Our assay laboratories fill 96-well plates by hand, and the operators' wrists and the results both suffer.
We need an enclosed benchtop pipetting robot that does this unattended, run from a computer.

1. Quantity: 200 a year.
2. One run must hold two racks of 96 tips (200 µl), two microplates, one plate of 0.2 ml PCR wells, one reservoir, 24 open 1.5 ml tubes and a place for used tips. Ware has the standard 127.76 × 85.48 mm foot and 9 mm well pitch.
3. Fill eight wells at once, up to 200 µl each, within 2 µl at 200 µl.
4. Fit and discard tips without hands. A tip takes 10 N to seat and 7 N to strip.
5. The pipette unit must come off by hand, without tools, and survive 20 minutes at 121 °C in an autoclave. A single-channel unit will follow, and must reach every well.
6. Bench space is 680 mm wide and 600 mm deep. A shelf hangs 750 mm above the bench. Opened for loading, the robot must stay under the shelf and reach no more than 100 mm ahead of its housing.
7. It must open with one hand and at most 40 N, and must not fall shut. Opening it stops all motion. The pipette must not drop when power fails.
8. Two people carry it: at most 32 kg without ware.
9. The surface under the ware is wiped daily with 70% ethanol. A 10 ml spill there must not reach drives or electrics.
10. Rooms run from 15 to 35 °C. Supply is 100 to 240 V through a standard C14 inlet, at most 150 W. The computer connects by USB.
11. We are a light-metal machining and sheet shop. We pay for injection moulds only above 1,000 parts a year, and two fitters assemble with hand tools.

**Design reasoning**

**Where the ware stands**

The run in the brief is seven pieces of ware plus used tips, so I need eight places. With the long side of the ware running front to back, four columns at 103 mm and two rows at 153 mm fit in a housing 595 mm wide. Turned the other way, four columns at about 146 mm would need some 760 mm, and the bench gives 680.

The eight channels then lie across the machine, along the short side of a plate. A single channel on the head's centreline must reach 154.5 + 31.5 = 186 mm to either side, and X travels ±188 mm. Columns at 104 mm would leave only 0.5 mm of that to spare, which tolerances can use up. In Y the wells span 252 mm and the travel is 258 mm.

Racked tips hang 32 mm below their tray's foot and tubes 12 mm below their rack's, so both need stands. A microplate on the bare deck would have its floor at 135 mm and add about 20 mm to the vertical travel. I stand the ware on adapters 30, 55 and 60 mm high, which brings all the tops between 188 and 214 mm above the bench. Then 81 mm of travel is enough: tip ends move between 156 and 237 mm.

**Pushing eight tips on**

Seating eight tips takes 8 × 10 = 80 N, and this is the load that sizes the gantry. A beam held at one side only would put 80 N × 400 mm = 32 N m on one carriage. Across a 12 mm rail that is a couple of 2.7 kN, against a rating of 3.72 kN that both rows of balls share. I use a bridge on two rails instead, and the nearer carriage takes 80 × 400 / 424 = 75 N.

The Y rails hang under the deck, away from hands and spills. The bridge's two milled uprights pass through 8 mm slots. Two Y motors could lose step separately and skew the bridge, so one motor turns a cross shaft that draws a belt on each side. The X rail lies on the floor of an extruded beam that is open on top, and the carriage rises out of it.

Belts give 40 mm a turn, so quarter steps are 0.05 mm. That is fine enough, because a 3.9 mm cone end finds a 5.2 mm tip mouth with 0.65 mm of error.

A belt would let the head fall without power, so Z has a Tr6 × 1 screw. At a friction of 0.2, pressing 80 N takes 80 × 2.75 × 0.26 = 57 N mm of the motor's 100. The screw holds itself down to a friction of 1 / (π × 5.5) = 0.06. A 2 mm lead would be twice as fast, but would hold only down to about 0.12, and grease can take it below that.

**Eight pistons at 9 mm pitch**

A 5 mm piston sweeps 19.6 mm² × 15.3 mm = 300 µl, which leaves room for an air gap beside the 200 µl. One full step of the 1 mm lead screw is 0.1 µl. A 6 mm piston with the same 1.2 mm O-ring would leave a wall of only 0.4 mm in an 8.8 mm cylinder collar. The pistons are ground stainless 316.

The drive only pushes. Springs in the pipette unit lift the pistons, so the unit needs no coupling to the motor. After the stroke come 2.7 mm of blow-out, then 5 mm that push an ejector plate. Stripping all eight tips together would need 56 N on top of about 39 N of springs and seals. I step the plate by 0.4 mm so that the tips go in pairs. Allowing for three at once, the total is 60 N, or about 32 N mm of the motor's 60.

The unit plugs in with a 13 mm steel spigot, and two pins stop it turning. A sprung latch catches a groove with a 12° flank and draws the unit up against its socket. Everything in the unit must stand 121 °C: PVDF cylinders and thrust rings, a PEEK push rod, FKM seals, a sintered PA12 shell, and otherwise aluminium and stainless.

**Opening under a shelf**

A single front leaf would be 394 mm high. Hinged at the roof, it would stand 916 mm high when upright, or reach 394 mm forward when level. A sash raised 205 mm would reach 727 mm, but it would need counterweights to stay up, where a folding front can use bought braking hinges.

I fold the front. An upper leaf, glued at a right angle to a flap of the roof, turns 90° about the roof hinges. The lower leaf hangs from it, guided by pins in tracks on the posts. Open, the door is 667 mm high and its handle is 48 mm ahead of the posts. About 200 mm is clear between deck and leaf.

The door weighs about 2.5 kg, so it takes about 25 N to lift. Its weight puts about 3 N m on the roof hinges, and the two hinges brake closing with 2 N m each. They release over the last 3°, so that the door settles on its switch.

**Frame, spills and electrics**

The deck is 12.7 mm aluminium and weighs about 7.5 kg. In steel it would be over 21 kg, which the 32 kg limit rules out. Four extruded posts hold it by two angles each and carry the acrylic panes in grooves. The 512 mm back pane grows 0.7 mm between 15 and 35 °C, and has 1.6 mm of room.

A gutter 5.4 mm wide and 1.5 mm deep rims the ware and holds 11.8 ml. A spill right beside it could still cross the 18 mm to a slot, so a lip stands along each slot, from the deck's front edge to the back pane. At the front right it also shields the hole for the door switch's wires. Still water on a flat plate is at most 5.4 mm deep, so the lips are sawn from 6 mm square bar, and rounded on top. They are glued down with epoxy, as screw holes could leak. The supply, the C14 inlet and a control board with the motor drivers and a USB socket hang on a folded chassis under the closed middle of the deck, above a pan with drain holes. The model shows the board only as a bare plate so far. The supply gives 108 W at 24 V.

**Making 200 a year**

Only the cylinders, at 1,600 a year, earn an injection mould; the thrust rings are as many, but are simple turned parts. The head cover and module shell are sintered nylon. Posts, beam and adapters have constant sections and are extruded; one section serves all three adapter heights, at about 70 m a year. Deck, uprights, carriages and the module's aluminium plates are milled, which asks for round inside corners. Pan, chassis and side covers are laser-cut sheet, and the leaves are laser-cut acrylic. Tube rack and PCR adapter are milled acetal. The waste box is thermoformed and needs only a simple tool.

I buy the rails, motors, belts, pulleys, hinges, supply, inlet, switches and feet.

The fitters glue the lips to the deck, screw the posts to it, then add Y rails, saddles, uprights, cross shaft and belts. The beam, carriage, mast and head follow. The chassis goes under the deck, the wires are laid while the base is open, and the pan closes it. The pipette unit is built separately and clicked in. The door, panes, roof and post caps come last.

**Against the brief**

- Eight places for the listed run: met. The rack has 24 tube holes.
- Eight wells at 200 µl: met, with 300 µl swept. Error within 2 µl: to be tested.
- Seating and stripping tips: met on motor torque as worked; to be tested at speed.
- Tool-free removal: met. Autoclaving: to be tested.
- Single channel reaches every well: met, by 3 mm in Y and by 188 − 186 = 2 mm in X.
- Bench space: met, 595 of 680 mm wide and 533 of 600 mm deep with the door open.
- Shelf and forward reach: met, 667 of 750 mm and 48 of 100 mm.
- Opening force: estimated at 25 N, to be tested. Not falling shut: met by the hinge ratings, 4 N m against 3, but missed over the last 6 mm or so, where the door drops. It needs a damper there, unless the laboratories, still to be asked, allow the drop.
- Opening stops motion: within 0.1 s and 20 mm as worked; to be tested. If the door switch only disabled the drivers, the gantry could coast on. So the control board first brakes the motors to rest under current, and a timer on it disables the drivers 0.2 s after the switch opens, whatever its processor does. Neither needs the computer. The board holds X and Y to 0.4 m/s. Stopping the gantry's 4 kg from there in 0.1 s takes 4 kg × 4 m/s² = 16 N, or 0.1 N m of the Y motor's 0.42. The axes must then be homed again. The timer and the braking still have to be designed into the board.
- Pipette stays up: met down to a friction of 0.06; to be tested with a greased screw.
- Mass: estimated at about 27 kg, to be weighed.
- Ethanol on deck and adapters: met. The acrylic panes take mild detergent only, yet stand in grooves of the wiped deck: the grooves must be sealed, or the panes made of another plastic.
- 10 ml spill: to be tested, by pouring it right beside the gutter. The gutter holds it once it has spread, and the lips stand higher than a still puddle, but a splash could jump them. They make wiping slower.
- Temperature: met for the panes' growth, 0.7 of 1.6 mm. How warm the supply and drivers get at 35 °C has to be worked out.
- Power: met, about 127 of 150 W at 85% efficiency. An input of 100 to 240 V must still be written into the supply's order. C14: met. USB: the pan has the opening, but the board has no socket yet.
- Moulds only above 1,000 a year: met.
- Assembly with hand tools: met, if a hand press for the bearings, pins, pistons, board standoffs, socket and spigot counts as one.

Some weak spots stay open. Open tube caps stop the ejector while the tip is still 9 mm above the tube's floor, so about 0.12 ml stays behind. Either the laboratories can spare it, which I must ask, or the caps need a lower place. The raised head clears the moving door by only about 4 mm at its front stop; the tolerances must be added up, and the stop moved back if they need more, by less than the 3 mm that Y has to spare. The open beam can twist when tips are pressed on 83.5 mm ahead of its middle; the angle must be calculated, and the floor thickened if it is too large.

Stripping pulls the unit down with 60 N. On a 12° flank that pushes the latch aside with 13 N, against about 5 N of spring, so the grip needs a friction of about 0.06 both on the flank and under the latch, and no grease on either. Springs of 15 N together would hold without friction, the unit's weight included. The ejector hangs on two rods at its middle, and can tilt when tips sit on one side only; if it jams, it needs guides at its ends. All of these go on the first build's test list.

design.py (build123d, millimetres) builds the pieces and their assembly, and ends with product, the parts list, where each made piece names the folder of its shop programs. Its other words: bodies: what moves as one, the first standing still; joins: how the copies of a body hold; joints: a tree, each at 0 in the pose drawn; after: joints that move first; stops: copies that meet at the end of a range; loops: pins that close a linkage; couples: gears, screws, belts and cables; followers: pushed along until they touch; springs: their two ends; order: each copy with the way it comes from, and how far; show: about six seconds of the product at work; along: threaded on before the wire is fixed; tube: a soft hose that may be pinched shut; in_place: wound, tied or threaded where it sits; yearly: how many are made in a year; spec: the ratings, loads, sizes and flows of such a product; turn: leaves its place by turning; aside: pushed off its place meanwhile; harnesses: wires and cables with their ends, holds and runs, cut to length. Part 1 of 4:

FILE: design.py
import math

from build123d import *


UP, DOWN, RIGHT, LEFT, BACK, FRONT = (0, 0, 1), (0, 0, -1), (1, 0, 0), (-1, 0, 0), (0, 1, 0), (0, -1, 0)
SIDES = (-1, 1)
CUT = Mode.SUBTRACT
PITCH = {2: 0.4, 2.5: 0.45, 3: 0.5, 4: 0.7, 5: 0.8, 8: 1.25}
CLEAR = {2.5: 2.9, 3: 3.4, 4: 4.5, 8: 9}

# Labware: ANSI/SLAS 1 footprint and ANSI/SLAS 4 wells, long side along y
SBS_W, SBS_L, SBS_R, WELL, PLATE_H = 85.48, 127.76, 3.2, 9, 14.35
NEST_W, NEST_L, NEST_DEEP, NEST_LEAD, NEST_PITCH, NEST_ROWS = 86.2, 128.4, 3, 0.6, 103, (-138, 15)
ADAPTER_W, ADAPTER_L, ADAPTER_BORE, LOW, TALL, TIP_STAND = 94, 136, (80, 120), 30, 60, 55
PIN_D, PIN_HOLE, PIN_DEEP = 2.5, 2.48, 6
RACK_H, RACK_FOOT, TUBE_PITCH, TUBE_HOLE, TUBES = 26, 14, 18, 11.2, 12
PCR_H, PCR_MOUTH, PCR_THROAT, PCR_ANGLE = 20, 6.2, 3.3, 17
PCR_DEEP = (PCR_MOUTH - PCR_THROAT) / 2 / math.tan(math.radians(PCR_ANGLE / 2))
TIP_L, TIP_COLLAR, TIP_SEAT, TRAY_H = 50, 8, 7, 10
TIP_PRESS, TIP_PULL = 10, 7  # newtons to seat a tip, and to strip it
WASTE_H, WASTE_MOUTH, WASTE_RIM, WASTE_SHIFT, WASTE_T, WASTE_KEY = 79, (100, 184), 6, 10, 1, 16

# Housing
POST_X, POST_Y, POST_Z, POST_L, POST_R, POST_FLAT, POST_WALL = 272, 217, 30, 484, 25.5, 19, 4
GROOVE_W, GROOVE_DEEP, STRIP_T, STRIP_ARC, STRIP_PLAY, STRIP_TURNS = 5.4, 4, 1.2, 88, 0.4, (135, 227)
INNER_X, INNER_Y, ROOF_Z = POST_X - POST_FLAT, POST_Y - POST_FLAT, POST_Z + POST_L
ROOF_T, PANE_T, CAP_H, CAP_EDGE, FOOT_H = 8, 5, 8, 3, 21
DECK_W, DECK_L, DECK_T, DECK_Z = 562, 452, 12.7, 135
PANE_SEAT, SEAT = 3, 0.5  # depth of the panes' grooves in deck and roof, and of the guides' milled seats
UNDER, PANE_Z, PANE_H = DECK_Z - DECK_T, DECK_Z - PANE_SEAT, ROOF_Z - DECK_Z + 2 * PANE_SEAT - 1
SLOT_Y, SLOT_L, CABLE_SLOT_X, DRIP_X, DRIP_DEEP = 14, 354, 245.5, 226, 1.5
GUTTER_W, GUTTER_L, GUTTER_R, GUTTER_Y = 424, 320, 11, -54
LIP_X, LIP_Y, LIP_L, LIP_H = 225, -6, 438, 6
ANGLE, ANGLE_T, ANGLE_W, ANGLE_IN, ANGLE_HOLES = 40, 5, 14, 10, (15, 32)
PAN_W, PAN_L, PAN_T, PAN_BEND, PAN_GAP, PILLAR_L = 546, 436, 1.9, 2, 0.4, 90
FLOOR_Z, PAN_H = UNDER - PILLAR_L, PILLAR_L + PAN_T - PAN_GAP
PAN_Z = FLOOR_Z - PAN_T
BUTTON_X, BUTTON_Z, BUTTON_TRAVEL, LAMP_D, LAMP_AT = 206, 81, 3, 2.5, (0, -5.5, 2.5)
BUTTON_TABS = {"C": (-5.5, 0), "NO": (5.5, 0), "A": (0, 5.5), "K": (0, -5.5)}  # contact and lamp
CHASSIS_X, CHASSIS_Y, CHASSIS_NOTCH, CHASSIS_WALL, CHASSIS_TAB, CHASSIS_DROP = 192, (-38, 212.5), (-85, 62), 28, (56, 48), 80
CHASSIS_Z = UNDER - CHASSIS_DROP
INLET_X, INLET_Z, SUPPLY_X, SUPPLY_Y, TERMINAL_PITCH = 140, 66, 40, 30, 9.5
INLET_PINS, M4_NUT_H, LUG_T, WASHER_T = {"L": (-7, -7.7), "N": (7, -7.7), "PE": (0, -3.7)}, 3.2, 0.8, 0.5
BOARD_X, BOARD_Y, BOARD_W, BOARD_L, BOARD_T, BOARD_HOLE, BOARD_LIFT, USB_X = -115, 167.5, 140, 90, 1.6, 3.2, 8, 42

# Door
DOOR_W, DOOR_T, DOOR_Y, DOOR_Z, FOLD_Z, FLAP_Y, DOOR_GAP, DOOR_OPEN = 495, 6, -230, 128, 450, -100, 0.5, 90
HINGE_X, HINGE_L, HINGE_W, HINGE_T, HINGE_R, HINGE_HOLE, HINGE_PLATE_T = 217, 30, 48, 4, 5, (16, 8), 3.5
GUIDE_Z, GUIDE_H, GUIDE_W, GUIDE_PIN, GUIDE_SCREWS, SHOE_X, SHOE_T = 193, 50, 13, 8, 26, 241.5, 6
TRACK_T, TRACK_HOLES, TRACK_OUT = 3.04, range(198, 499, 75), 11
HANDLE_D, HANDLE_L, HANDLE_Y, HANDLE_Z, HANDLE_SEAT, STALK_X, STALK_D = 16, 466, -273, 138, 6, 182, 10
STALK_L = DOOR_Y - DOOR_T - HANDLE_Y - HANDLE_SEAT
ROOF_AXIS, FOLD_AXIS, GUIDE_AXIS = Vector(0, FLAP_Y, ROOF_Z + ROOF_T + HINGE_R), Vector(0, DOOR_Y + HINGE_R, FOLD_Z), Vector(0, -POST_Y, GUIDE_Z)
FOLD_OPEN = ROOF_AXIS + (FOLD_AXIS - ROOF_AXIS).rotate(Axis.X, -DOOR_OPEN)
DOOR_LIFT = FOLD_OPEN.Z - math.sqrt((FOLD_AXIS - GUIDE_AXIS).length ** 2 - (FOLD_OPEN.Y + POST_Y) ** 2) - GUIDE_Z

# Bought drive parts
RAILS = {12: (8, 25, 4.5), 9: (6.5, 20, 3.5)}  # by width: height, hole pitch, counterbore
SLIDERS = {12: (45.4, 27, 13, 3, 20, 20, 3.5), 9: (39.9, 20, 10, 2, 16, 15, 3)}  # length, width, height, gap, hole pitches, thread depth
NEMA = {17: (42.3, 31, 3), 14: (35, 26, 3), 11: (28, 23, 2.5)}  # flange, hole pitch, thread
MOTORS = {"Y": (17, 40), "X": (14, 28), "Z": (11, 45), "P": (11, 32)}  # frame size and length; P drives the pistons
PILOT_D, PULLEY_R, PULLEY_MID, PULLEY_LEAD, BELT_W, BELT_T = 22, 6.11, 11.5, 40, 6, 0.64
BELT_R = PULLEY_R + BELT_T
CLAMP_T, CLAMP_OFF, CLAMP_HOLES, TOOTH_W, TOOTH_DEEP = 3.04, 7.5, 14, 1.2, 1.4
SWITCH_TIP, SWITCH_T, SWITCH_HOLES, SWITCH_TRAVEL = (-2.5, 8.9), 6.4, 9.5, 1
CLIP_T, CLIP_REACH, CLIP_LIFT, CLIP_POST_L = 1, 8, 5, 80

# Gantry
GANTRY_Y, Y_RANGE, X_REACH, Z_RANGE = -86, (-21, 237), 188, (-60, 21)
Y_RAIL_X, Y_RAIL_Y, Y_RAIL_L, Y_BELT_X = 212, 20, 325, 181
SADDLE_L, SADDLE_T, SADDLE_SCREWS = 60, 12, 40
SADDLE_Z = UNDER + SEAT - SLIDERS[12][2] - SADDLE_T
HANGER_W, HANGER_T, HANGER_EAR, HANGER_HOLES, HANGER_X, MIDDLE_X = 22, 10, 6.5, 34, Y_BELT_X + 5, 26
SHAFT_Y, IDLER_Y = (GANTRY_Y + end + s * (SADDLE_L + HANGER_W) / 2 for end, s in zip(Y_RANGE[::-1], (1, -1)))
SHAFT_Z, SHAFT_D, SHAFT_FLAT, JOURNAL_D, BEARING_D, BEARING_SEAT, BEARING_W = SADDLE_Z - BELT_R, 8, 0.5, 5.006, 16, 15.99, 5
SHAFT_PLAY = 0.02  # in the pulleys and the middle bearing
Y_MOTOR_Y, MOTOR_BELT_X, BRACKET_T, BRACKET_W, BRACKET_LEG = SHAFT_Y - 59, 18.5, 3.04, 46, 28
UPRIGHT_X, UPRIGHT_W, UPRIGHT_T, WEB_T, FLANGE_T, COVER_T = 231, 61.6, 18, 6, 8, 1.52
BEAM_W, BEAM_H, BEAM_Z, BEAM_WALL, BEAM_FLOOR, BEAM_PAD = 68, 50, 330, 3, 5, 1
BEAM_L, GUARD_LEG, GUARD_T, GUARD_L, GUARD_X = 2 * (UPRIGHT_X + UPRIGHT_T), 25, 2, 400, 24
X_RAIL_Y, X_RAIL_L, X_MOTOR_X, X_IDLER_X, X_BELT_Y = -13, 425, -212, 218, 26
X_SEAT = X_RAIL_L + 15, 15, 7, X_RAIL_Y - 1.5  # length, width, corners and middle: the rail lies against its rear edge
CARRIAGE_X, CARRIAGE_H, CARRIAGE_HALF, ARM_H, BRACE_T = (-14.5, 21.5), 45, 14.5, 11, 3.04
CARRIAGE_Z = BEAM_Z + BEAM_FLOOR + SLIDERS[12][2]

# Head, measured from its underside on the pipetting axis
HEAD_X, HEAD_Y, HEAD_Z, FRAME_W, BASE_H, WALL_Y, WALL_H, SHELF_Z = 52, -169.5, 378, 38, 14, (23, 28.5), 78, (55, 60)
MAST_Y, MAST_Z, MAST_CAP_T, MOTOR_PLATE_T = (41.5, 47.5), (-64, 100), 2, 6
Z_RAIL_X, Z_RAIL_Z, Z_RAIL_L, Z_SLIDER_Z, Z_SCREW, Z_SCREW_L, Z_LEAD, NUT_HOLES = 7, 15.8, 130, 39.5, (-8.5, 33.5), 105, 1, 15
Z_ENDS = [Z_SLIDER_Z + end + s * SLIDERS[9][0] / 2 for end, s in zip(Z_RANGE, SIDES)]
ARM_Z = CARRIAGE_Z + CARRIAGE_H - ARM_H / 2 - HEAD_Z
HOOD_W, HOOD_FRONT, HOOD_H, HOOD_T = 42, -21.5, 97.5, 1.6
SOCKET_D, SOCKET_SEAT, SOCKET_OUT, SOCKET_IN, SOCKET_EDGE, PRESS = 17.5, 16, 14, 13.8, 0.4, 0.04
KEY_X, KEY_D, KEY_L, KEY_NOSE, KEY_HOLE, KEY_SEAT = 15, 5, 28.8, 2, 4, 10
LATCH_T, LATCH_H, LATCH_TRAVEL, LATCH_TAKE_UP, KNOB_W, KNOB_Z = 2.8, 30.5, 2, 0.25, 17, (32, 51)
LATCH_GUIDE, LATCH_GUIDE_L, LATCH_SPRING_SEAT = (14, 39.5), 35, 8
PLUNGER_Z, PLUNGER_H, STRIKER, STRIKER_H = 45, 9, (3.5, WALL_Y[0] - SWITCH_T / 2), 7
P_SCREW_D, P_SCREW_L, P_LEAD, P_NUT, NUT_T = 4, 38, 1, (7, 5), 3

# Eight-channel module, measured from the underside of its lid
MODULE_W, MODULE_T, MODULE_H, MODULE_KNEE, MODULE_WALL, CORE_INSET, LID_T, NECK_D, NECK_H = 80, 24, 78.5, 64, 1.3, 1.7, 4, 23, 15
SPIGOT_D, SPIGOT_L, SPIGOT_BORE, SPIGOT_NECK, SPIGOT_PLAY, SPIGOT_COLLAR = 13, 50, 9.2, 10.8, 0.03, (15, 1.5)
WEDGE, GROOVE_Z = math.tan(math.radians(12)), 42.6  # the groove's upper flank is a self-locking cone, on which the latch draws the module home
FLANK_Z = NECK_H + SOCKET_OUT + BASE_H + LATCH_T - WEDGE * LATCH_TAKE_UP
ROD_D, ROD_L, PEG_D, PEG_L, BAR_T, BAR_SEAT, ROD_THREAD = 9, 49.5, 7, 6, 8, 6, (3, 7.5)
CHANNELS, PISTON_D, PISTON_L, STROKE, BLOW_OUT, EJECT = 8, 5, 49, 15.3, 2.7, 5  # the stroke sweeps 300 microlitres
FULL_STROKE, PISTON_SEAT = STROKE + BLOW_OUT + EJECT, PISTON_D - 0.02
STAY_L, STAY_X, STAY_Y, SHEET_T, CARRIER_T, COLLAR_H = 45, 27, 7.5, 1.9, 10, 3
CYLINDER_Z, CYLINDER_L, SEAL_CORD, SEAL_DEEP, SEAL_BORE = -STAY_L - SHEET_T, 43, 1.2, 2.4, 7.04  # the seal is squeezed 15%
SEAL_H = 1.35  # the height that the squeezed cord swells to, where the thrust ring bears on it
GLAND_BORE, GLAND_D, GLAND_L, GLAND_Z, EJECTOR_T, EJECTOR_STEP = 5.2, 8, 4.5, CYLINDER_Z - SEAL_DEEP + SEAL_H, 3.6, 0.4
PUSHER_D, PUSHER_THREAD, PUSHER_TOP = 4, (2.5, 5), -BAR_T - STROKE - BLOW_OUT
PUSHER_L = MODULE_H + PUSHER_TOP
RING_D, RING_W, RING_DOWN = 3.2, 0.7, 3.2  # groove for a DIN 6799 clip, and its lower flank below the rod's top
SPRINGS = {"Piston spring": (0.45, 7, 17, 59, -BAR_T - GLAND_Z - GLAND_L),  # wire, outside, coils, free and fitted length
           "Ejector spring": (0.4, 5.8, 10, 22, STAY_L + PUSHER_TOP - RING_DOWN),
           "Latch spring": (0.4, 5.2, 7, 19, LATCH_TRAVEL + LATCH_SPRING_SEAT)}
EJECT_FORCE = 3 * TIP_PULL + 31 + 8  # newtons: the stepped ejector strips three tips at once at most; ten springs; eight seals


def at(points, way=UP, x=None):
    """Places at the points, with their z along way."""
    return [Location(Plane(p, x_dir=x, z_dir=way)) for p in points]


def grid(dx, dy, z=0, nx=2, ny=2):
    return [Pos((i - (nx - 1) / 2) * dx, (j - (ny - 1) / 2) * dy, z) for j in range(ny) for i in range(nx)]


def on(frames, places):
    """Each of the places in each of the frames."""
    return [f * p for f in (frames if isinstance(frames, list) else [frames]) for p in places]


def lift(places, height):
    return on(places, [Pos(0, 0, height)])


def flip(places):
    return on(places, [Rot(180, 0, 0)])


def rail_holes(width, length):
    return grid(RAILS[width][1], 0, 0, (length - 10) // RAILS[width][1] + 1, 1)


def slider_holes(width):
    return grid(*SLIDERS[width][4:6], SLIDERS[width][2])


def motor_holes(size):
    return grid(NEMA[size][1], NEMA[size][1])


def switch_at(tip, pointing, normal):
    """A microswitch on a face, by the point under the tip of its plunger."""
    return at([tip], normal, Vector(pointing).cross(Vector(normal)))[0] * Pos(-SWITCH_TIP[0], -SWITCH_TIP[1])


def switch_holes(switches):
    return on(switches, grid(SWITCH_HOLES, 0, ny=1))


# Frames of the sub-assemblies
DECK, PAN, GANTRY, BEAM = Pos(0, 0, UNDER), Pos(0, 0, PAN_Z), Pos(0, GANTRY_Y, 0), Pos(0, GANTRY_Y, BEAM_Z)
CARRIAGE, HEAD = Pos(HEAD_X, GANTRY_Y + X_RAIL_Y, CARRIAGE_Z), Pos(HEAD_X, HEAD_Y, HEAD_Z)
MODULE = HEAD * Pos(0, 0, -SOCKET_OUT - NECK_H)
BOTH = [Rot(0, 0, 0), Rot(0, 0, 180)]
CORNERS = [Pos(sx * POST_X, sy * POST_Y, POST_Z) * Rot(0, 0, 90 * k) for k, (sx, sy) in enumerate([(-1, -1), (1, -1), (1, 1), (-1, 1)])]
NESTS = [Pos((k - 1.5) * NEST_PITCH, y, DECK_Z) for y in NEST_ROWS for k in range(4)]
UPRIGHTS = on(GANTRY, on(BOTH, [Pos(-UPRIGHT_X, 0, DECK_Z)]))
SADDLES = on(GANTRY, on(BOTH, [Pos(-Y_RAIL_X, 0, SADDLE_Z)]))
HANGERS, TENSIONERS = ([Pos(0, y, SHAFT_Z) * turn * Pos(-HANGER_X, 0) for turn in BOTH] for y in (SHAFT_Y, IDLER_Y))
HANGERS.append(Pos(MIDDLE_X, SHAFT_Y, SHAFT_Z) * BOTH[1])  # takes the pull of the motor's belt
ANGLES = on(lift(CORNERS, UNDER - POST_Z), at([(ANGLE_IN, POST_FLAT, 0)], BACK, RIGHT) + at([(POST_FLAT, ANGLE_IN, 0)], RIGHT, FRONT))  # one on each flat of a post
Y_RAILS = at([(s * Y_RAIL_X, Y_RAIL_Y, UNDER + SEAT) for s in SIDES], DOWN, BACK)
Y_SLIDERS = on(Y_RAILS, [Pos(GANTRY_Y - Y_RAIL_Y, 0)])
BRACKET = Pos(0, Y_MOTOR_Y, UNDER)
CHASSIS, SUPPLY, BOARD = Pos(0, 0, CHASSIS_Z - PAN_T), Pos(SUPPLY_X, SUPPLY_Y, CHASSIS_Z), Pos(BOARD_X, BOARD_Y, CHASSIS_Z - PAN_T + BOARD_LIFT)
INLET, BUTTON = at([(INLET_X, CHASSIS_Y[1], INLET_Z)], BACK, LEFT)[0], at([(BUTTON_X, -PAN_L / 2, BUTTON_Z)], FRONT, RIGHT)[0]
ROOF_HINGES = at([(s * HINGE_X, FLAP_Y, ROOF_Z + ROOF_T) for s in SIDES], UP, BACK)
FOLD_HINGES = at([(s * HINGE_X, DOOR_Y, FOLD_Z) for s in SIDES], BACK, UP)
GUIDES = [at([(s * SHOE_X, -POST_Y, GUIDE_Z)], (s, 0, 0), BACK)[0] for s in SIDES]
TRACKS = [Pos(x, -POST_Y, GUIDE_Z) for x in (-INNER_X, INNER_X - TRACK_T)]
ROOF, LEAF, HANDLE = Pos(0, 0, ROOF_Z), Pos(0, DOOR_Y, FOLD_Z), Pos(0, HANDLE_Y, HANDLE_Z)
X_RAIL, GUARD = BEAM * Pos(0, X_RAIL_Y, BEAM_FLOOR), BEAM * Pos(GUARD_X, BEAM_W / 2 - GUARD_LEG, BEAM_H + GUARD_T) * Rot(0, 90, 0)
X_SLIDER = X_RAIL * Pos(HEAD_X, 0)
Z_RAIL, Z_SLIDER = on(HEAD, at([(Z_RAIL_X, MAST_Y[0], z) for z in (Z_RAIL_Z, Z_SLIDER_Z)], FRONT, UP))
Z_NUT, LATCH, PLUNGER = HEAD * Pos(*Z_SCREW) * Rot(180, 0, 0), HEAD * Pos(0, 0, BASE_H), HEAD * Pos(0, 0, PLUNGER_Z)
PLUNGER_NUT = PLUNGER * Pos(0, 0, PLUNGER_H - NUT_T) * Rot(0, 0, 90)
MAST_CAP, CARRIER = HEAD * Pos(0, 0, MAST_Z[1]), MODULE * Pos(0, 0, CYLINDER_Z)
Y_MOTOR = at([(0, Y_MOTOR_Y, SHAFT_Z)], RIGHT, DOWN)[0]
X_MOTOR = BEAM * at([(X_MOTOR_X, BEAM_W / 2, BEAM_H / 2)], FRONT, DOWN)[0]
Z_MOTOR = HEAD * Pos(*Z_SCREW, MAST_Z[0] - MOTOR_PLATE_T) * Rot(0, 0, 180)
P_MOTOR = HEAD * at([(0, 0, SHELF_Z[1])], DOWN, BACK)[0]
SHAFT_PULLEYS = [at([(x - s * PULLEY_MID, SHAFT_Y, SHAFT_Z)], (s, 0, 0), DOWN)[0] for x, s in ((-Y_BELT_X, -1), (Y_BELT_X, 1), (MOTOR_BELT_X, 1))]
MOTOR_PULLEYS = [Y_MOTOR * Pos(0, 0, MOTOR_BELT_X - PULLEY_MID), X_MOTOR * Pos(0, 0, BEAM_W / 2 - X_BELT_Y + PULLEY_MID) * Rot(0, 180, 0)]
IDLERS = on(TENSIONERS, at([(0, 0, 0)], RIGHT)) + on(BEAM, at([(X_IDLER_X, BEAM_W / 2 - BEAM_WALL, BEAM_H / 2)], FRONT))
CLAMPS = on(SADDLES, at([(Y_RAIL_X - Y_BELT_X, 0, 0)], DOWN, FRONT)) + [BEAM * Pos(HEAD_X, X_BELT_Y, BEAM_H / 2 - BELT_R)]
SWITCHES = [switch_at((-HANGER_X - HANGER_T, SHAFT_Y - HANGER_W / 2 - SWITCH_TRAVEL, SADDLE_Z + 10.5), FRONT, LEFT),
            BEAM * switch_at((CARRIAGE_X[0] - X_REACH + SWITCH_TRAVEL, 23.2, BEAM_FLOOR), RIGHT, UP),
            HEAD * switch_at((0, MAST_Y[0], Z_ENDS[1] - SWITCH_TRAVEL), DOWN, FRONT),
            HEAD * switch_at((STRIKER[0], WALL_Y[0], SHELF_Z[1] + 1), DOWN, FRONT),
            switch_at((INNER_X - TRACK_T, 6.5 - POST_Y, GUIDE_Z - GUIDE_H / 2 + SWITCH_TRAVEL), UP, LEFT)]

# Holes that two pieces or a piece and its screws share, each on the face where its thread begins
ANGLE_POST = on(ANGLES, at([(0, d, 0) for d in ANGLE_HOLES], UP))
ANGLE_DECK = on(ANGLES, at([(0, 0, d) for d in ANGLE_HOLES], BACK))
PILLARS = at([(s * x, y, UNDER) for x, y in ((NEST_PITCH, -185), (257, 30), (257, 145)) for s in SIDES], DOWN, BACK)
CHASSIS_PILLARS = at([(x, y, UNDER) for x, y in ((-158, 113), (-25, 202), (100, 202), (0, -29), (NEST_PITCH, -29))], DOWN, RIGHT)
HANGER_DECK = on(HANGERS + TENSIONERS, at([(-HANGER_T / 2, s * HANGER_HOLES / 2, UNDER - SHAFT_Z) for s in SIDES], DOWN, RIGHT))
BRACKET_DECK = on(BRACKET * Pos(19, 0), flip(grid(0, 28, nx=1)))
TRACK_POST = [at([(s * INNER_X, -POST_Y - TRACK_OUT, z) for z in TRACK_HOLES], (-s, 0, 0)) for s in SIDES]
HINGE_HOLES = on(Pos(HINGE_HOLE[0], 0), grid(0, 2 * HINGE_HOLE[1], nx=1))
SHOE_HOLES = flip(grid(0, GUIDE_SCREWS, nx=1))
STALKS = at([(s * STALK_X, HANDLE_Y + HANDLE_SEAT, HANDLE_Z) for s in SIDES], BACK)
UPRIGHT_SADDLE = on(UPRIGHTS, at([(0, s * SADDLE_SCREWS / 2, SADDLE_Z + SADDLE_T / 2 - DECK_Z) for s in SIDES], LEFT))
UPRIGHT_H, FLANGE_Y = BEAM_Z + BEAM_H - BEAM_WALL - DECK_Z, (UPRIGHT_W - FLANGE_T) / 2
UPRIGHT_TOP = on(Pos(-UPRIGHT_T / 2, 0), grid(0, 2 * FLANGE_Y, UPRIGHT_H, nx=1))
COVER_HOLES = at([(-UPRIGHT_T, 0, 100)] + [(-UPRIGHT_T, s * FLANGE_Y, z) for s in SIDES for z in (7, 228)], LEFT)
GUARD_HOLES = on(BEAM * Pos(GUARD_X, 26.5), grid(GUARD_L - 60, 0, BEAM_H, ny=1))
X_STOPS = on(X_RAIL * Pos(0, -10), grid(2 * X_REACH + SLIDERS[12][0] + 7, 0, ny=1))
Z_STOPS = on(HEAD, at([(15.8, MAST_Y[0], z + s * 2.75) for z, s in zip(Z_ENDS, SIDES)], FRONT))
MAST_CARRIAGE = on(HEAD, at([(x, MAST_Y[1] - SEAT, ARM_Z) for x in (Z_SCREW[0], Z_RAIL_X)], FRONT))
MAST_FOOT = on(HEAD, at([(x, sum(MAST_Y) / 2, MAST_Z[0]) for x in (9.5, 17.5)], DOWN))
MAST_TOP = on(HEAD, at([(x, sum(MAST_Y) / 2, MAST_Z[1]) for x in (-7.5, 11.5)]))
BRACE_HOLES = on(HEAD, at([(CARRIAGE_X[1], y, ARM_Z) for y in (sum(MAST_Y) / 2, GANTRY_Y + X_RAIL_Y - HEAD_Y)], RIGHT))
NUT_SCREWS = on([Z_NUT, PLUNGER_NUT], grid(NUT_HOLES, 0, ny=1))
CLAMP_TEETH = on(Pos(0, BELT_W / 2), grid(2, 0, 0, 9, 1))
LATCH_GUIDES = at([(s * LATCH_GUIDE[0], WALL_Y[0], LATCH_GUIDE[1]) for s in SIDES], FRONT)
KEYS = grid(2 * KEY_X, 0, ny=1)
HOOD_HOLES = at([(-FRAME_W / 2, 18, BASE_H / 2), (-FRAME_W / 2, 25, sum(SHELF_Z) / 2)], LEFT)
LANES, STAYS, PUSHERS = grid(WELL, 0, 0, CHANNELS, 1), grid(2 * STAY_X, 2 * STAY_Y), grid(0, 2 * STAY_Y, nx=1)
SHELL_HOLES = on(CARRIER, at([(s * 2 * WELL, MODULE_T / 2, -6.5) for s in SIDES], BACK))
WELLS, TUBE_HOLES = grid(WELL, WELL, 0, 8, 12), grid(TUBE_PITCH, TUBE_PITCH, RACK_H, 4, 6)
CAP_PINS = on(TUBE_HOLES, [Pos(-6.5, -5.8)])
NEST_PINS = grid(68, 128.3 + PIN_D) + grid(86.1 + PIN_D, 110)  # SBS nest: 128.3 x 86.1 between the pins
SUPPLY_HOLES, BOARD_HOLES = grid(105, 77), grid(BOARD_W - 10, BOARD_L - 24)
EARTHS, DECK_EARTH = [Pos(170, y, CHASSIS_Z) for y in (88, 60)], at([(140, 92, UNDER)], DOWN)[0]  # the incoming earth has the first stud to itself
WIRE_HOLE, DECK_HOLE = BEAM * at([(-242.5, BEAM_W / 2, 14)], BACK)[0], Pos(INNER_X - 8, 3 - INNER_Y, DECK_Z)
# Cable clips: the cable runs along y, at -x of the screw
TRUNK_CLIPS = on(UPRIGHTS[0], at([(-WEB_T, -11, -24)], LEFT, UP) + at([(-WEB_T, 0, z) for z in (11, 181)], LEFT, FRONT))
BEAM_CLIPS = (on(BEAM, at([(x, 13, BEAM_FLOOR) for x in (-170, -85, 0)], UP, BACK)) + on(CARRIAGE, at([(0, CARRIAGE_HALF, 17)], BACK, DOWN))
              + on(CARRIAGE, at([(CARRIAGE_X[0], 0, 41)], LEFT, FRONT)))
LEAD_CLIPS = on(HEAD, [Pos(-8, sum(WALL_Y) / 2, WALL_H)] + at([(-CARRIAGE_X[1], sum(MAST_Y) / 2, -30)], LEFT, BACK) + at([(16.5, MAST_Y[1], 91)], BACK, RIGHT))
CLIP_POST = at([(-254.5, 15, UNDER)], DOWN, LEFT)
TIE_MOUNTS = ([SUPPLY * Pos(10, 0, 30), Pos(150, -105, FLOOR_Z)]  # the wires run along x
              + at([(x, y, CHASSIS_Z) for x, y in ((-58, 78), (-58, -25), (INLET_X, 128), (-148, 74))], UP, BACK)
              + [at([(x, y, UNDER)], DOWN, along)[0] for x, y, along in ((-85, 92, RIGHT), (-100, 60, FRONT), (-100, -80, FRONT), (-35, -180, RIGHT), (85, -170, RIGHT), (195, -185, RIGHT))])
CLIPS = {"Trunk clip": (4.8, lift(TRUNK_CLIPS, CLIP_LIFT) + lift(CLIP_POST, CLIP_POST_L)), "Beam clip": (4, BEAM_CLIPS), "Lead clip": (3, LEAD_CLIPS)}


# Features, for use inside a BuildPart
def within(frame, places):
    """Places of the product, as seen from a piece's own origin."""
    return on(frame.inverse(), places)


def span(size):
    return -size / 2, size / 2


def block(xs, ys, zs, mode=Mode.ADD):
    with Locations((xs[0], ys[0], zs[0])):
        Box(xs[1] - xs[0], ys[1] - ys[0], zs[1] - zs[0], align=Align.MIN, mode=mode)


def boss(places, d, height):
    with Locations(*places):
        Cylinder(d / 2, height, align=(Align.CENTER, Align.CENTER, Align.MIN))


def drill(places, d, depth):
    with Locations(*places):
        Cylinder(d / 2, depth, align=(Align.CENTER, Align.CENTER, Align.MAX), mode=CUT)


def tap(places, d, depth):
    """A blind thread, with the tap drill's run-on."""
    drill(places, d, depth)
    drill(places, d - PITCH[d], depth + 2 * PITCH[d])


def sink(places, mouth, d, depth):
    """A hole with a countersink of 90 degrees."""
    drill(places, d, depth)
    with Locations(*places):
        Cone(d / 2, mouth / 2, (mouth - d) / 2, align=(Align.CENTER, Align.CENTER, Align.MAX), mode=CUT)


def slot(places, length, width, depth, turn=0):
    with BuildSketch(*places) as outline:
        SlotOverall(length, width, rotation=turn)
    extrude(outline.sketch, -depth, mode=CUT)


def slab(w, l, r, zs, centre=(0, 0), mode=Mode.ADD):
    with BuildSketch(Pos(*centre, zs[0])) as outline:
        RectangleRounded(w, l, r)
    extrude(outline.sketch, zs[1] - zs[0], mode=mode)


def prism(plane, corners, ends, mode=Mode.ADD):
    """An outline of corners (u, v) or (u, v, radius), between two offsets of the plane."""
    with BuildSketch(plane.offset(ends[0])) as outline:
        Polygon(*[c[:2] for c in corners], align=None)
        for u, v, r in (c for c in corners if len(c) == 3):
            fillet(outline.vertices().sort_by_distance((u, v, 0))[0], r)
    extrude(outline.sketch, ends[1] - ends[0], dir=plane.z_dir, mode=mode)


def hexagon(flats, zs, mode=Mode.ADD):
    with BuildSketch(Plane.XY.offset(zs[0])) as outline:
        RegularPolygon(flats / 2, 6, major_radius=False)
    extrude(outline.sketch, zs[1] - zs[0], mode=mode)


def turned(*corners):
    """A body of revolution about z, from corners (diameter, z)."""
    with BuildPart() as body:
        with BuildSketch(Plane.XZ):
            Polygon(*[(d / 2, z) for d, z in corners], align=None)
        revolve(axis=Axis.Z)
    return body.part


def sleeve(bore, d, length):
    return turned((bore, 0), (d, 0), (d, length), (bore, length))


# Housing
def post_outline():
    with BuildSketch() as outline:
        Circle(POST_R)
        with Locations((POST_FLAT, POST_FLAT)):
            RectangleRounded(60, 60, 6, align=Align.MAX, mode=Mode.INTERSECT)
    return outline.sketch


def strip_section(play):
    with BuildSketch() as section:
        Circle(POST_R)
        Circle(POST_R - STRIP_T, mode=CUT)
        Polygon((0, 0), *[Vector(60, 0).rotate(Axis.Z, a) for a in (play, STRIP_ARC - play)], align=None, mode=Mode.INTERSECT)
    return section.sketch


def post_section():
    with BuildSketch() as hollows:
        Circle(POST_R - STRIP_T - 2)
        with Locations((POST_FLAT - POST_WALL, POST_FLAT - POST_WALL)):
            Rectangle(60, 60, align=Align.MAX, mode=Mode.INTERSECT)
        Circle(6.5, mode=CUT)
        for turn in (0, 90, 225):
            Rectangle(30, 2, rotation=turn, align=(Align.MIN, Align.CENTER), mode=CUT)
        with PolarLocations(POST_FLAT, 2, 0, 180):
            Rectangle(2 * GROOVE_DEEP + 4, GROOVE_W + 4, mode=CUT)
        fillet(hollows.vertices(), 0.8)
    with BuildSketch() as section:
        add(post_outline())
        add(hollows.sketch, mode=CUT)
        Circle(3.4, mode=CUT)
        with PolarLocations(POST_FLAT, 2, 0, 180):
            Rectangle(2 * GROOVE_DEEP, GROOVE_W, mode=CUT)
        for turn in STRIP_TURNS:
            add(strip_section(0), rotation=turn, mode=CUT)
    return section.sketch


def post():
    extrude(post_section(), POST_L)
    drill([Pos(0, 0, POST_L), Rot(180, 0, 0)], 8, 24)
    drill(within(CORNERS[0], ANGLE_POST[:4]), 4, POST_WALL)


def make_left_post():
    with BuildPart() as part:
        post()
        drill(within(CORNERS[0], TRACK_POST[0]), 3, POST_WALL)
    return part.part


def make_right_post():
    with BuildPart() as part:
        post()
        drill(within(CORNERS[1], TRACK_POST[1]), 3, POST_WALL)
        drill(within(CORNERS[1], lift(switch_holes(SWITCHES[4])[:1], -TRACK_T)), 2.4, POST_WALL)  # clears a switch screw
    return part.part


def make_rear_post():
    with BuildPart() as part:
        post()
        for z, d in ((DECK_Z + 15, 18), (UNDER - 10, 14)):
            drill(at([(0, POST_FLAT, z - POST_Z)], BACK), d, 1)
    return part.part


def make_post_strip():
    with BuildPart() as part:
        extrude(strip_section(STRIP_PLAY), POST_L - 0.4)
    return part.part


def make_post_cap():
    with BuildPart() as part:
        extrude(post_outline(), CAP_H)
        fillet(part.edges().group_by(Axis.Z)[-1], CAP_EDGE)
        sink([Pos(0, 0, CAP_H)], 2.24 * 8, CLEAR[8], CAP_H)
    return part.part


def make_corner_angle():
    with BuildPart() as part:
        block(span(ANGLE_W), (0, ANGLE), (0, ANGLE_T))
        block(span(ANGLE_W), (0, ANGLE_T), (0, ANGLE))
        drill(flip(within(ANGLES[0], ANGLE_POST[:2] + ANGLE_DECK[:2])), CLEAR[4], ANGLE_T)
    return part.part


def nest_room(key=0):
    """SBS nest, with a lead-in and relieved corners; with a key, its rear left corner is rounded instead."""
    with BuildPart() as room:
        for more, zs in ((NEST_LEAD, (-NEST_LEAD, 1)), (0, (-NEST_DEEP, 0))):
            w, l = NEST_W / 2 + more, NEST_L / 2 + more
            prism(Plane.XY, [(-w, -l), (w, -l), (w, l), (-w, l, key + more) if key else (-w, l)], zs)
            if more:
                chamfer(room.edges().group_by(Axis.Z)[0], NEST_LEAD)
        boss([p for k, p in enumerate(grid(NEST_W - 4, NEST_L - 4, -NEST_DEEP)) if k != 2 or not key], 10, NEST_DEEP)
    return room.part


def pane_grooves(top):
    past = 2 * GROOVE_DEEP + GROOVE_W
    slot(grid(2 * POST_X, 0, top, ny=1), 2 * INNER_Y + past, GROOVE_W, PANE_SEAT, 90)
    slot([Pos(0, POST_Y, top)], 2 * INNER_X + past, GROOVE_W, PANE_SEAT)


def make_deck():
    with BuildPart() as part:
        slab(DECK_W, DECK_L, 2, (0, DECK_T))
        with BuildSketch():
            with GridLocations(2 * INNER_X + 60, 2 * INNER_Y + 60, 2, 2):
                RectangleRounded(60, 60, 5)
            for x, width in ((UPRIGHT_X + WEB_T / 2, WEB_T + 2), (CABLE_SLOT_X, 7)):  # for the uprights, and for the cable
                with Locations((-x, SLOT_Y), (x, SLOT_Y)):
                    SlotOverall(SLOT_L, width, rotation=90)
        extrude(amount=DECK_T, mode=CUT)
        for nests, room in ((NESTS[:4] + NESTS[5:], nest_room()), ([NESTS[4]], nest_room(WASTE_KEY))):
            with Locations(*within(DECK, nests)):
                add(room, mode=CUT)
        pane_grooves(DECK_T)
        with BuildSketch(Pos(0, GUTTER_Y, DECK_T)):  # a gutter rims the nests, and stops small spills short of the slots
            RectangleRounded(GUTTER_W, GUTTER_L, GUTTER_R)
            offset(amount=-GROOVE_W, mode=CUT)
        extrude(amount=-DRIP_DEEP, mode=CUT)
        for s in SIDES:  # each Y rail lies against the inner edge of its seat
            slab(14, Y_RAIL_L + 12, 5, (0, SEAT), (s * (Y_RAIL_X + 1), Y_RAIL_Y), CUT)
        slot([Pos(s * DRIP_X, SLOT_Y, DRIP_DEEP) for s in SIDES], SLOT_L, 4, DRIP_DEEP, 90)  # spills drip off here, short of the rails
        drill(within(DECK, [DECK_HOLE]), 5, DECK_T)
        tap(within(DECK, on(Y_RAILS, rail_holes(12, Y_RAIL_L)) + CLIP_POST), 3, 7.5)
        tap(within(DECK, ANGLE_DECK + PILLARS + CHASSIS_PILLARS + BRACKET_DECK + [DECK_EARTH]), 4, 9.2)
        tap(within(DECK, HANGER_DECK), 4, 6.6)
    return part.part


def make_spill_lip():
    """Keeps a spill beside the gutter from running into the uprights' slot."""
    with BuildPart() as part:
        block(span(LIP_H), span(LIP_L), (0, LIP_H))
        fillet(part.edges().group_by(Axis.Z)[-1].filter_by(Axis.Y), 1)
    return part.part


def punch(*holes, mode=Mode.ADD):
    """For use inside a BuildSketch: a circle under each of the places."""
    for places, d in holes:
        with Locations(*[(p.position.X, p.position.Y) for p in places]):
            Circle(d / 2, mode=mode)


def pan_openings():
    """Cut-outs of the floor (x, y), and of the front and rear walls (x, height)."""
    with BuildSketch() as floor:  # screws, drains under the deck's slots, and vents
        punch((PILLARS, CLEAR[4]), (grid(2 * UPRIGHT_X + WEB_T, 110, ny=4), 8))
        with Locations((0, -70)), GridLocations(12, 0, 16, 1):
            SlotOverall(50, 4, rotation=90)
    with BuildSketch() as front:
        with Locations((BUTTON_X, BUTTON_Z - PAN_Z)):
            Circle(11.2)
    with BuildSketch() as rear:
        with Locations((INLET_X, INLET_Z - PAN_Z)):
            RectangleRounded(31, 35, 2)
        with Locations((BOARD_X + USB_X, BOARD.position.Z - PAN_Z + BOARD_T + 5.5)):
            RectangleRounded(15, 13.5, 1)
        with Locations((0, 55)), GridLocations(12, 0, 14, 1):
            SlotOverall(40, 4, rotation=90)
    return floor.sketch, front.sketch, rear.sketch


def make_base_pan():
    floor, front, rear = pan_openings()
    with BuildPart() as part:
        for plane, a, reach in ((Plane.XZ, PAN_W / 2, INNER_Y), (Plane.YZ, PAN_L / 2, INNER_X)):
            b, r = a - PAN_T, PAN_BEND + PAN_T
            prism(plane, [(-a, PAN_H), (-a, 0, r), (a, 0, r), (a, PAN_H), (b, PAN_H), (b, PAN_T, PAN_BEND), (-b, PAN_T, PAN_BEND), (-b, PAN_H)], span(2 * (reach - PAN_GAP)))
        extrude(floor, PAN_T, mode=CUT)
        extrude(Plane.XZ * front, PAN_L, mode=CUT)
        extrude(Plane.XZ * rear, -PAN_L, mode=CUT)
    return part.part


def chassis_faces():
    """The flat of the floor (x, y), and the inlet's cut-out in the rear tab (x, height)."""
    x, (front, back), (notch_x, notch_y), r = CHASSIS_X, CHASSIS_Y, CHASSIS_NOTCH, PAN_BEND + PAN_T
    with BuildSketch() as floor:
        Polygon((notch_x, front), (x - r, front), (x - r, back - r), (r - x, back - r), (r - x, notch_y), CHASSIS_NOTCH, align=None)
        fillet(floor.vertices().group_by(Axis.X)[1], 5)
        punch((CHASSIS_PILLARS + EARTHS, CLEAR[4]), (on(SUPPLY, SUPPLY_HOLES), CLEAR[3]), (on(BOARD, BOARD_HOLES), 4.2), (BRACKET_DECK + [DECK_EARTH], 12), mode=CUT)
    with BuildSketch() as rear, Locations((INLET_X, INLET_Z - CHASSIS.position.Z)):
        RectangleRounded(27.5, 31.5, 1)
    return floor.sketch, rear.sketch


def make_chassis():
    """Carries the electrics under the closed middle of the deck and clear of the pan's floor; its sides keep splashes off."""
    floor, rear = chassis_faces()
    r, (tab_w, tab_h), (front, back) = PAN_BEND + PAN_T, CHASSIS_TAB, CHASSIS_Y
    flanges = ((Plane.XZ, CHASSIS_X, CHASSIS_WALL, (r - back, -front)), (Plane.XZ.rotated((0, 0, 180)), CHASSIS_X, CHASSIS_WALL, (CHASSIS_NOTCH[1], back - r)),
               (Plane.YZ, back, tab_h, [INLET_X + x for x in span(tab_w)]))
    with BuildPart() as part:
        extrude(floor, PAN_T)
        for plane, a, h, ends in flanges:
            prism(plane, [(a - r - 1, 0), (a, 0, r), (a, h), (a - PAN_T, h), (a - PAN_T, PAN_T, PAN_BEND), (a - r - 1, PAN_T)], ends)
        extrude(Plane.XZ * rear, -back, mode=CUT)
    return part.part


def pane(reach):
    with BuildPart() as part:
        slab(2 * (reach + GROOVE_DEEP - 0.8), PANE_H, 1, span(PANE_T), (0, PANE_H / 2))
    return part.part


def make_side_pane():
    return pane(INNER_Y)


def make_back_pane():
    return pane(INNER_X)


def hinge_bores(frame, hinges, leaf, thickness):
    drill(within(frame, on(on(hinges, [BOTH[leaf]]), HINGE_HOLES)), 6.5, thickness)


def make_roof():
    with BuildPart() as part:
        slab(2 * (POST_X + POST_R), 2 * (POST_Y + POST_R), POST_R, (0, ROOF_T))
        slab(DOOR_W + 6, 200, 2, (0, ROOF_T), (0, FLAP_Y + DOOR_GAP - 100), CUT)
        drill(grid(2 * POST_X, 2 * POST_Y, ROOF_T), CLEAR[8], ROOF_T)
        hinge_bores(ROOF, ROOF_HINGES, 0, ROOF_T)
        pane_grooves(PANE_SEAT)
    return part.part


# Door
def make_door_flap():
    with BuildPart() as part:
        block(span(DOOR_W), (DOOR_Y - DOOR_T - FLAP_Y, -DOOR_GAP), (0, ROOF_T))
        hinge_bores(ROOF * Pos(0, FLAP_Y), ROOF_HINGES, 1, ROOF_T)
    return part.part


def make_upper_leaf():
    with BuildPart() as part:
        block(span(DOOR_W), (-DOOR_T, 0), (DOOR_GAP, ROOF_Z - FOLD_Z))
        hinge_bores(LEAF, FOLD_HINGES, 0, DOOR_T)
    return part.part


def make_lower_leaf():
    with BuildPart() as part:
        block(span(DOOR_W), (-DOOR_T, 0), (DOOR_Z - FOLD_Z, -DOOR_GAP))
        fillet(part.edges().filter_by(Axis.Y), 2)
        hinge_bores(LEAF, FOLD_HINGES, 1, DOOR_T)
        drill(within(LEAF, lift(STALKS, STALK_L + DOOR_T)), CLEAR[4], DOOR_T)
    return part.part


def make_hinge_plate():
    step, gap, w, l = 6, 0.3, HINGE_W / 2, HINGE_L / 2
    with BuildPart() as part:
        prism(Plane.XY, [(w, -l, 3), (w, l, 3), (gap - step, l), (gap - step, gap, 2), (gap + step, gap, 2.5), (gap + step, -l)], (-HINGE_PLATE_T, 0))
        boss(HINGE_HOLES, 6, DOOR_T - 0.5)
        tap(lift(HINGE_HOLES, DOOR_T - 0.5), 3, 6.3)
    return part.part


def make_door_track():
    with BuildPart() as part:
        with BuildSketch(Plane.YZ):
            with Locations((-2, -42)):
                RectangleRounded(30, ROOF_Z - GUIDE_Z + 41, 2, align=(Align.CENTER, Align.MIN))
            with Locations((0, DOOR_LIFT / 2)):
                SlotOverall(DOOR_LIFT + GUIDE_PIN, GUIDE_PIN + 0.4, rotation=90, mode=CUT)
        extrude(amount=TRACK_T)
        drill(flip(within(TRACKS[0], TRACK_POST[0])), CLEAR[3], TRACK_T)
        drill(within(TRACKS[1], switch_holes(SWITCHES[4])), 2, TRACK_T)
    return part.part


def make_guide_block():
    with BuildPart() as part:
        slab(22, GUIDE_H, 1, (-GUIDE_W, 0), (DOOR_Y + POST_Y + 11, 0))
        drill(lift(SHOE_HOLES, GUIDE_W), CLEAR[3], GUIDE_W)
        drill(lift(SHOE_HOLES, GUIDE_W), 6, 3)
    return part.part


def make_guide_shoe():
    with BuildPart() as part:
        slab(18, GUIDE_H, 1, (0, SHOE_T))
        boss([Pos()], 13, INNER_X - TRACK_T - SHOE_X - 0.5)
        boss([Pos()], GUIDE_PIN, INNER_X - SHOE_X - 0.6)
        drill(SHOE_HOLES, 3, SHOE_T)
    return part.part


def make_handle():
    with BuildPart() as part:
        Cylinder(HANDLE_D / 2, HANDLE_L, rotation=(0, 90, 0))
        chamfer(part.edges().filter_by(GeomType.CIRCLE), 1)
        drill(flip(within(HANDLE, STALKS)), STALK_D + 0.2, HANDLE_D)
        tap(within(HANDLE, STALKS), 4, 9.5)
    return part.part


def make_handle_stalk():
    return sleeve(CLEAR[4], STALK_D, STALK_L)


# Y drive
def hanger():
    w, ear, top = HANGER_W / 2, HANGER_HOLES / 2 + 6, UNDER - SHAFT_Z
    half = [(w, -w, 3), (w, top - HANGER_EAR, 2.5), (ear, top - HANGER_EAR), (ear, top)]
    prism(Plane.YZ, half + [(-u, *rest) for u, *rest in half[::-1]], (-HANGER_T, 0))


def make_bearing_hanger():
    with BuildPart() as part:
        hanger()
        drill(at([(0, 0, 0)], RIGHT), BEARING_SEAT, BEARING_W)  # N7 seat of a 625 or 688 bearing
        drill(at([(0, 0, 0)], RIGHT), 13, HANGER_T)
        drill(flip(within(HANGERS[0], HANGER_DECK[:2])), CLEAR[4], HANGER_EAR)
        tap(within(HANGERS[0], switch_holes(SWITCHES[0])), 2, 4.4)
    return part.part


def make_idler_hanger():
    with BuildPart() as part:
        hanger()
        drill(at([(0, 0, 0)], RIGHT), 4, HANGER_T)
        slot(flip(within(HANGERS[0], HANGER_DECK[:2])), 6.5, CLEAR[4], HANGER_EAR, 90)  # to tension the belt
    return part.part


def make_cross_shaft():
    with BuildPart() as part:
        Cylinder(JOURNAL_D / 2, 2 * (HANGER_X + BEARING_W), rotation=(0, 90, 0))
        chamfer(part.edges().filter_by(GeomType.CIRCLE), 0.4)
        Cylinder((SHAFT_D - SHAFT_PLAY) / 2, 2 * HANGER_X, rotation=(0, 90, 0))
        with Locations(*[(hub.position.X, 0, -SHAFT_D / 2) for hub in lift(SHAFT_PULLEYS, 3.5)]):
            Box(8, SHAFT_D, 2 * SHAFT_FLAT, mode=CUT)  # flats for the set screws
    return part.part


def make_motor_bracket():
    t, low = BRACKET_T, SHAFT_Z - UNDER - 22
    with BuildPart() as part:
        prism(Plane.XZ, [(0, low), (t, low), (t, -t, t), (BRACKET_LEG, -t), (BRACKET_LEG, 0), (0, 0, 2 * t)], span(BRACKET_W))
        drill(flip(within(BRACKET, [Y_MOTOR])), PILOT_D + 0.4, t)
        drill(flip(within(BRACKET, on(Y_MOTOR, motor_holes(17)))), CLEAR[3], t)
        slot(flip(within(BRACKET, BRACKET_DECK)), 7.5, CLEAR[4], t, 90)  # to tension the belt
    return part.part


def clamp_holes(clamps):
    return on(clamps, on(Pos(0, -CLAMP_OFF), grid(CLAMP_HOLES, 0, ny=1)))


def make_saddle():
    with BuildPart() as part:
        block((Y_RAIL_X - UPRIGHT_X, Y_RAIL_X - Y_BELT_X + 13), span(SADDLE_L), (0, SADDLE_T))
        screws = lift(within(SADDLES[0], on(Y_SLIDERS[0], slider_holes(12))), SADDLE_T)
        drill(screws, CLEAR[3], SADDLE_T)
        drill(screws, 6, 3)
        drill(within(SADDLES[0], clamp_holes(CLAMPS[0])), 3, SADDLE_T)
        tap(within(SADDLES[0], UPRIGHT_SADDLE[:2]), 4, 11.5)
    return part.part


def make_belt_clamp():
    """Its heel stands on the carrier, and the grooves of its jaw take the belt's teeth."""
    with BuildPart() as part:
        slab(24, 15, 1.5, (0, CLAMP_T + BELT_T), (0, BELT_W / 2 - 7.5))
        block(span(24), (-BELT_W / 2 - 0.5, BELT_W), (0, BELT_T - 0.04), CUT)
        slot(flip(lift(CLAMP_TEETH, 0.5)), 2 * BELT_W + TOOTH_W - 0.4, TOOTH_W, TOOTH_DEEP - 0.5, 90)
        drill(flip(clamp_holes(Pos())), CLEAR[3], CLAMP_T + BELT_T)
    return part.part


# Gantry
def make_upright():
    w, r = 21, 5
    with BuildPart() as part:
        block((-WEB_T, 0), span(UPRIGHT_W), (SADDLE_Z - DECK_Z, UPRIGHT_H))
        with Locations(*grid(0, 2 * FLANGE_Y, nx=1)):
            block((-UPRIGHT_T, 0), span(FLANGE_T), (1, UPRIGHT_H))
        boss(flip(COVER_HOLES[:1]), 7, UPRIGHT_T)
        prism(Plane.YZ, [(-w, 133, r), (w, 85, r), (w, 170, r), (-w, 170, r)], (-WEB_T, 0), CUT)
        prism(Plane.YZ, [(-w, 23, r), (w, 23, r), (w, 67, r), (-w, 115, r)], (-WEB_T, 0), CUT)
        prism(Plane.YZ, [(-w, 199, r), (w, 199, r), (w, 228, r), (-w, 228, r)], (-WEB_T, 0), CUT)  # for the cable
        block((-UPRIGHT_T, -WEB_T), (0, UPRIGHT_W), (203, 215), CUT)  # for the X motor's wires
        tap(COVER_HOLES, 3, 7.5)
        tap(UPRIGHT_TOP, 4, 8.2)
        sink(lift(within(UPRIGHTS[0], UPRIGHT_SADDLE[:2]), WEB_T), 2.24 * 4, CLEAR[4], WEB_T)
        drill(within(UPRIGHTS[0], TRUNK_CLIPS), 3, WEB_T)
    return part.part


def make_side_cover():
    with BuildPart() as part:
        top = BEAM_Z + BEAM_H - DECK_Z
        prism(Plane.YZ, [(-BEAM_W / 2, 1, 1), (BEAM_W / 2, 1, 1), (BEAM_W / 2, top, 2), (-BEAM_W / 2, top, 2)], (-UPRIGHT_T - COVER_T, -UPRIGHT_T))
        drill(flip(COVER_HOLES), CLEAR[3], COVER_T)
    return part.part


def beam_section():
    with BuildSketch() as section:
        RectangleRounded(BEAM_W, BEAM_H, 2, align=(Align.CENTER, Align.MIN))
        with Locations((0, BEAM_FLOOR)):
            Rectangle(BEAM_W - 2 * BEAM_WALL, BEAM_H - BEAM_WALL - BEAM_FLOOR, align=(Align.CENTER, Align.MIN), mode=CUT)
        with Locations((X_RAIL_Y + 1, BEAM_FLOOR)):  # a pad for the rail
            Rectangle(14, 2 * BEAM_PAD)
    return section.sketch

def make_beam():
    with BuildPart() as part:
        extrude(Plane.YZ * beam_section(), BEAM_L / 2, both=True)
        slab(2 * UPRIGHT_X - 6, 51, 5, (BEAM_H - BEAM_WALL, BEAM_H), (0, -3.5), CUT)
        slab(*X_SEAT[:3], (BEAM_FLOOR, BEAM_FLOOR + BEAM_PAD), (0, X_SEAT[3]), CUT)
        for s in SIDES:  # the floor is open for the uprights' heads
            slab(46, BEAM_W - 2 * BEAM_WALL, 5, (0, BEAM_FLOOR + BEAM_PAD), (s * BEAM_L / 2, 0), CUT)
        drill(flip(within(BEAM, on(UPRIGHTS, UPRIGHT_TOP))), CLEAR[4], BEAM_WALL)
        drill(within(BEAM, on(X_RAIL, rail_holes(12, X_RAIL_L)) + BEAM_CLIPS[:3]), 3, BEAM_FLOOR)
        drill(within(BEAM, X_STOPS), 4, BEAM_FLOOR)
        drill(within(BEAM, switch_holes(SWITCHES[1])), 2, BEAM_FLOOR)
        drill(within(BEAM, IDLERS[2:]), 4, BEAM_WALL)
        drill(within(BEAM, [WIRE_HOLE]), 6, BEAM_WALL)
        drill(within(BEAM, GUARD_HOLES), 3, BEAM_WALL)
        slot(flip(within(BEAM, [X_MOTOR])), PILOT_D + 2.4, PILOT_D + 0.4, BEAM_WALL, 90)  # the motor slides to tension the belt
        slot(flip(within(BEAM, on(X_MOTOR, motor_holes(14)))), CLEAR[3] + 2, CLEAR[3], BEAM_WALL, 90)
    return part.part


def make_belt_guard():
    """Keeps the cable's loop off the X belt."""
    with BuildPart() as part:
        block((0, GUARD_LEG), (0, GUARD_T), span(GUARD_L))
        block((0, GUARD_T), (0, GUARD_LEG), span(GUARD_L))
        drill(flip(within(GUARD, GUARD_HOLES)), CLEAR[3], GUARD_T)
    return part.part


def make_carriage():
    a, nose, ledge, arm = CARRIAGE_HALF, HEAD_Y + MAST_Y[1] - SEAT - GANTRY_Y - X_RAIL_Y, BEAM_Z + BEAM_H / 2 - BELT_R - CARRIAGE_Z, CARRIAGE_H - ARM_H
    with BuildPart() as part:
        prism(Plane.YZ, [(-a, 0), (a, 0), (a, -4.8), (34, -4.8), (34, -11), (42, -11), (42, ledge), (19, ledge), (19, 8), (a, 8),
                         (a, CARRIAGE_H), (nose, CARRIAGE_H), (nose, arm), (-a, arm)], CARRIAGE_X)
        screws = lift(within(CARRIAGE, on(X_SLIDER, slider_holes(12))), CARRIAGE_H)
        drill(screws, CLEAR[3], CARRIAGE_H)
        drill(screws, 6, CARRIAGE_H - 32)
        drill(within(CARRIAGE, clamp_holes(CLAMPS[2])), 3, 6)
        tap(within(CARRIAGE, MAST_CARRIAGE), 4, 7.7)
        tap(within(CARRIAGE, BEAM_CLIPS[3:] + BRACE_HOLES[1:]), 3, 7)
    return part.part


def make_brace():
    top, low = span(ARM_H)[::-1]
    with BuildPart() as part:
        prism(Plane.YZ, [(40, low, 1), (40, top, 1), (-39, top, 3), (-39, low - 7, 1), (-30, low - 7, 1), (-30, low, 1.5)], (0, BRACE_T))
        sink(lift(within(Pos(BRACE_HOLES[0].position), BRACE_HOLES), BRACE_T), 2.24 * 3, CLEAR[3], BRACE_T)
    return part.part
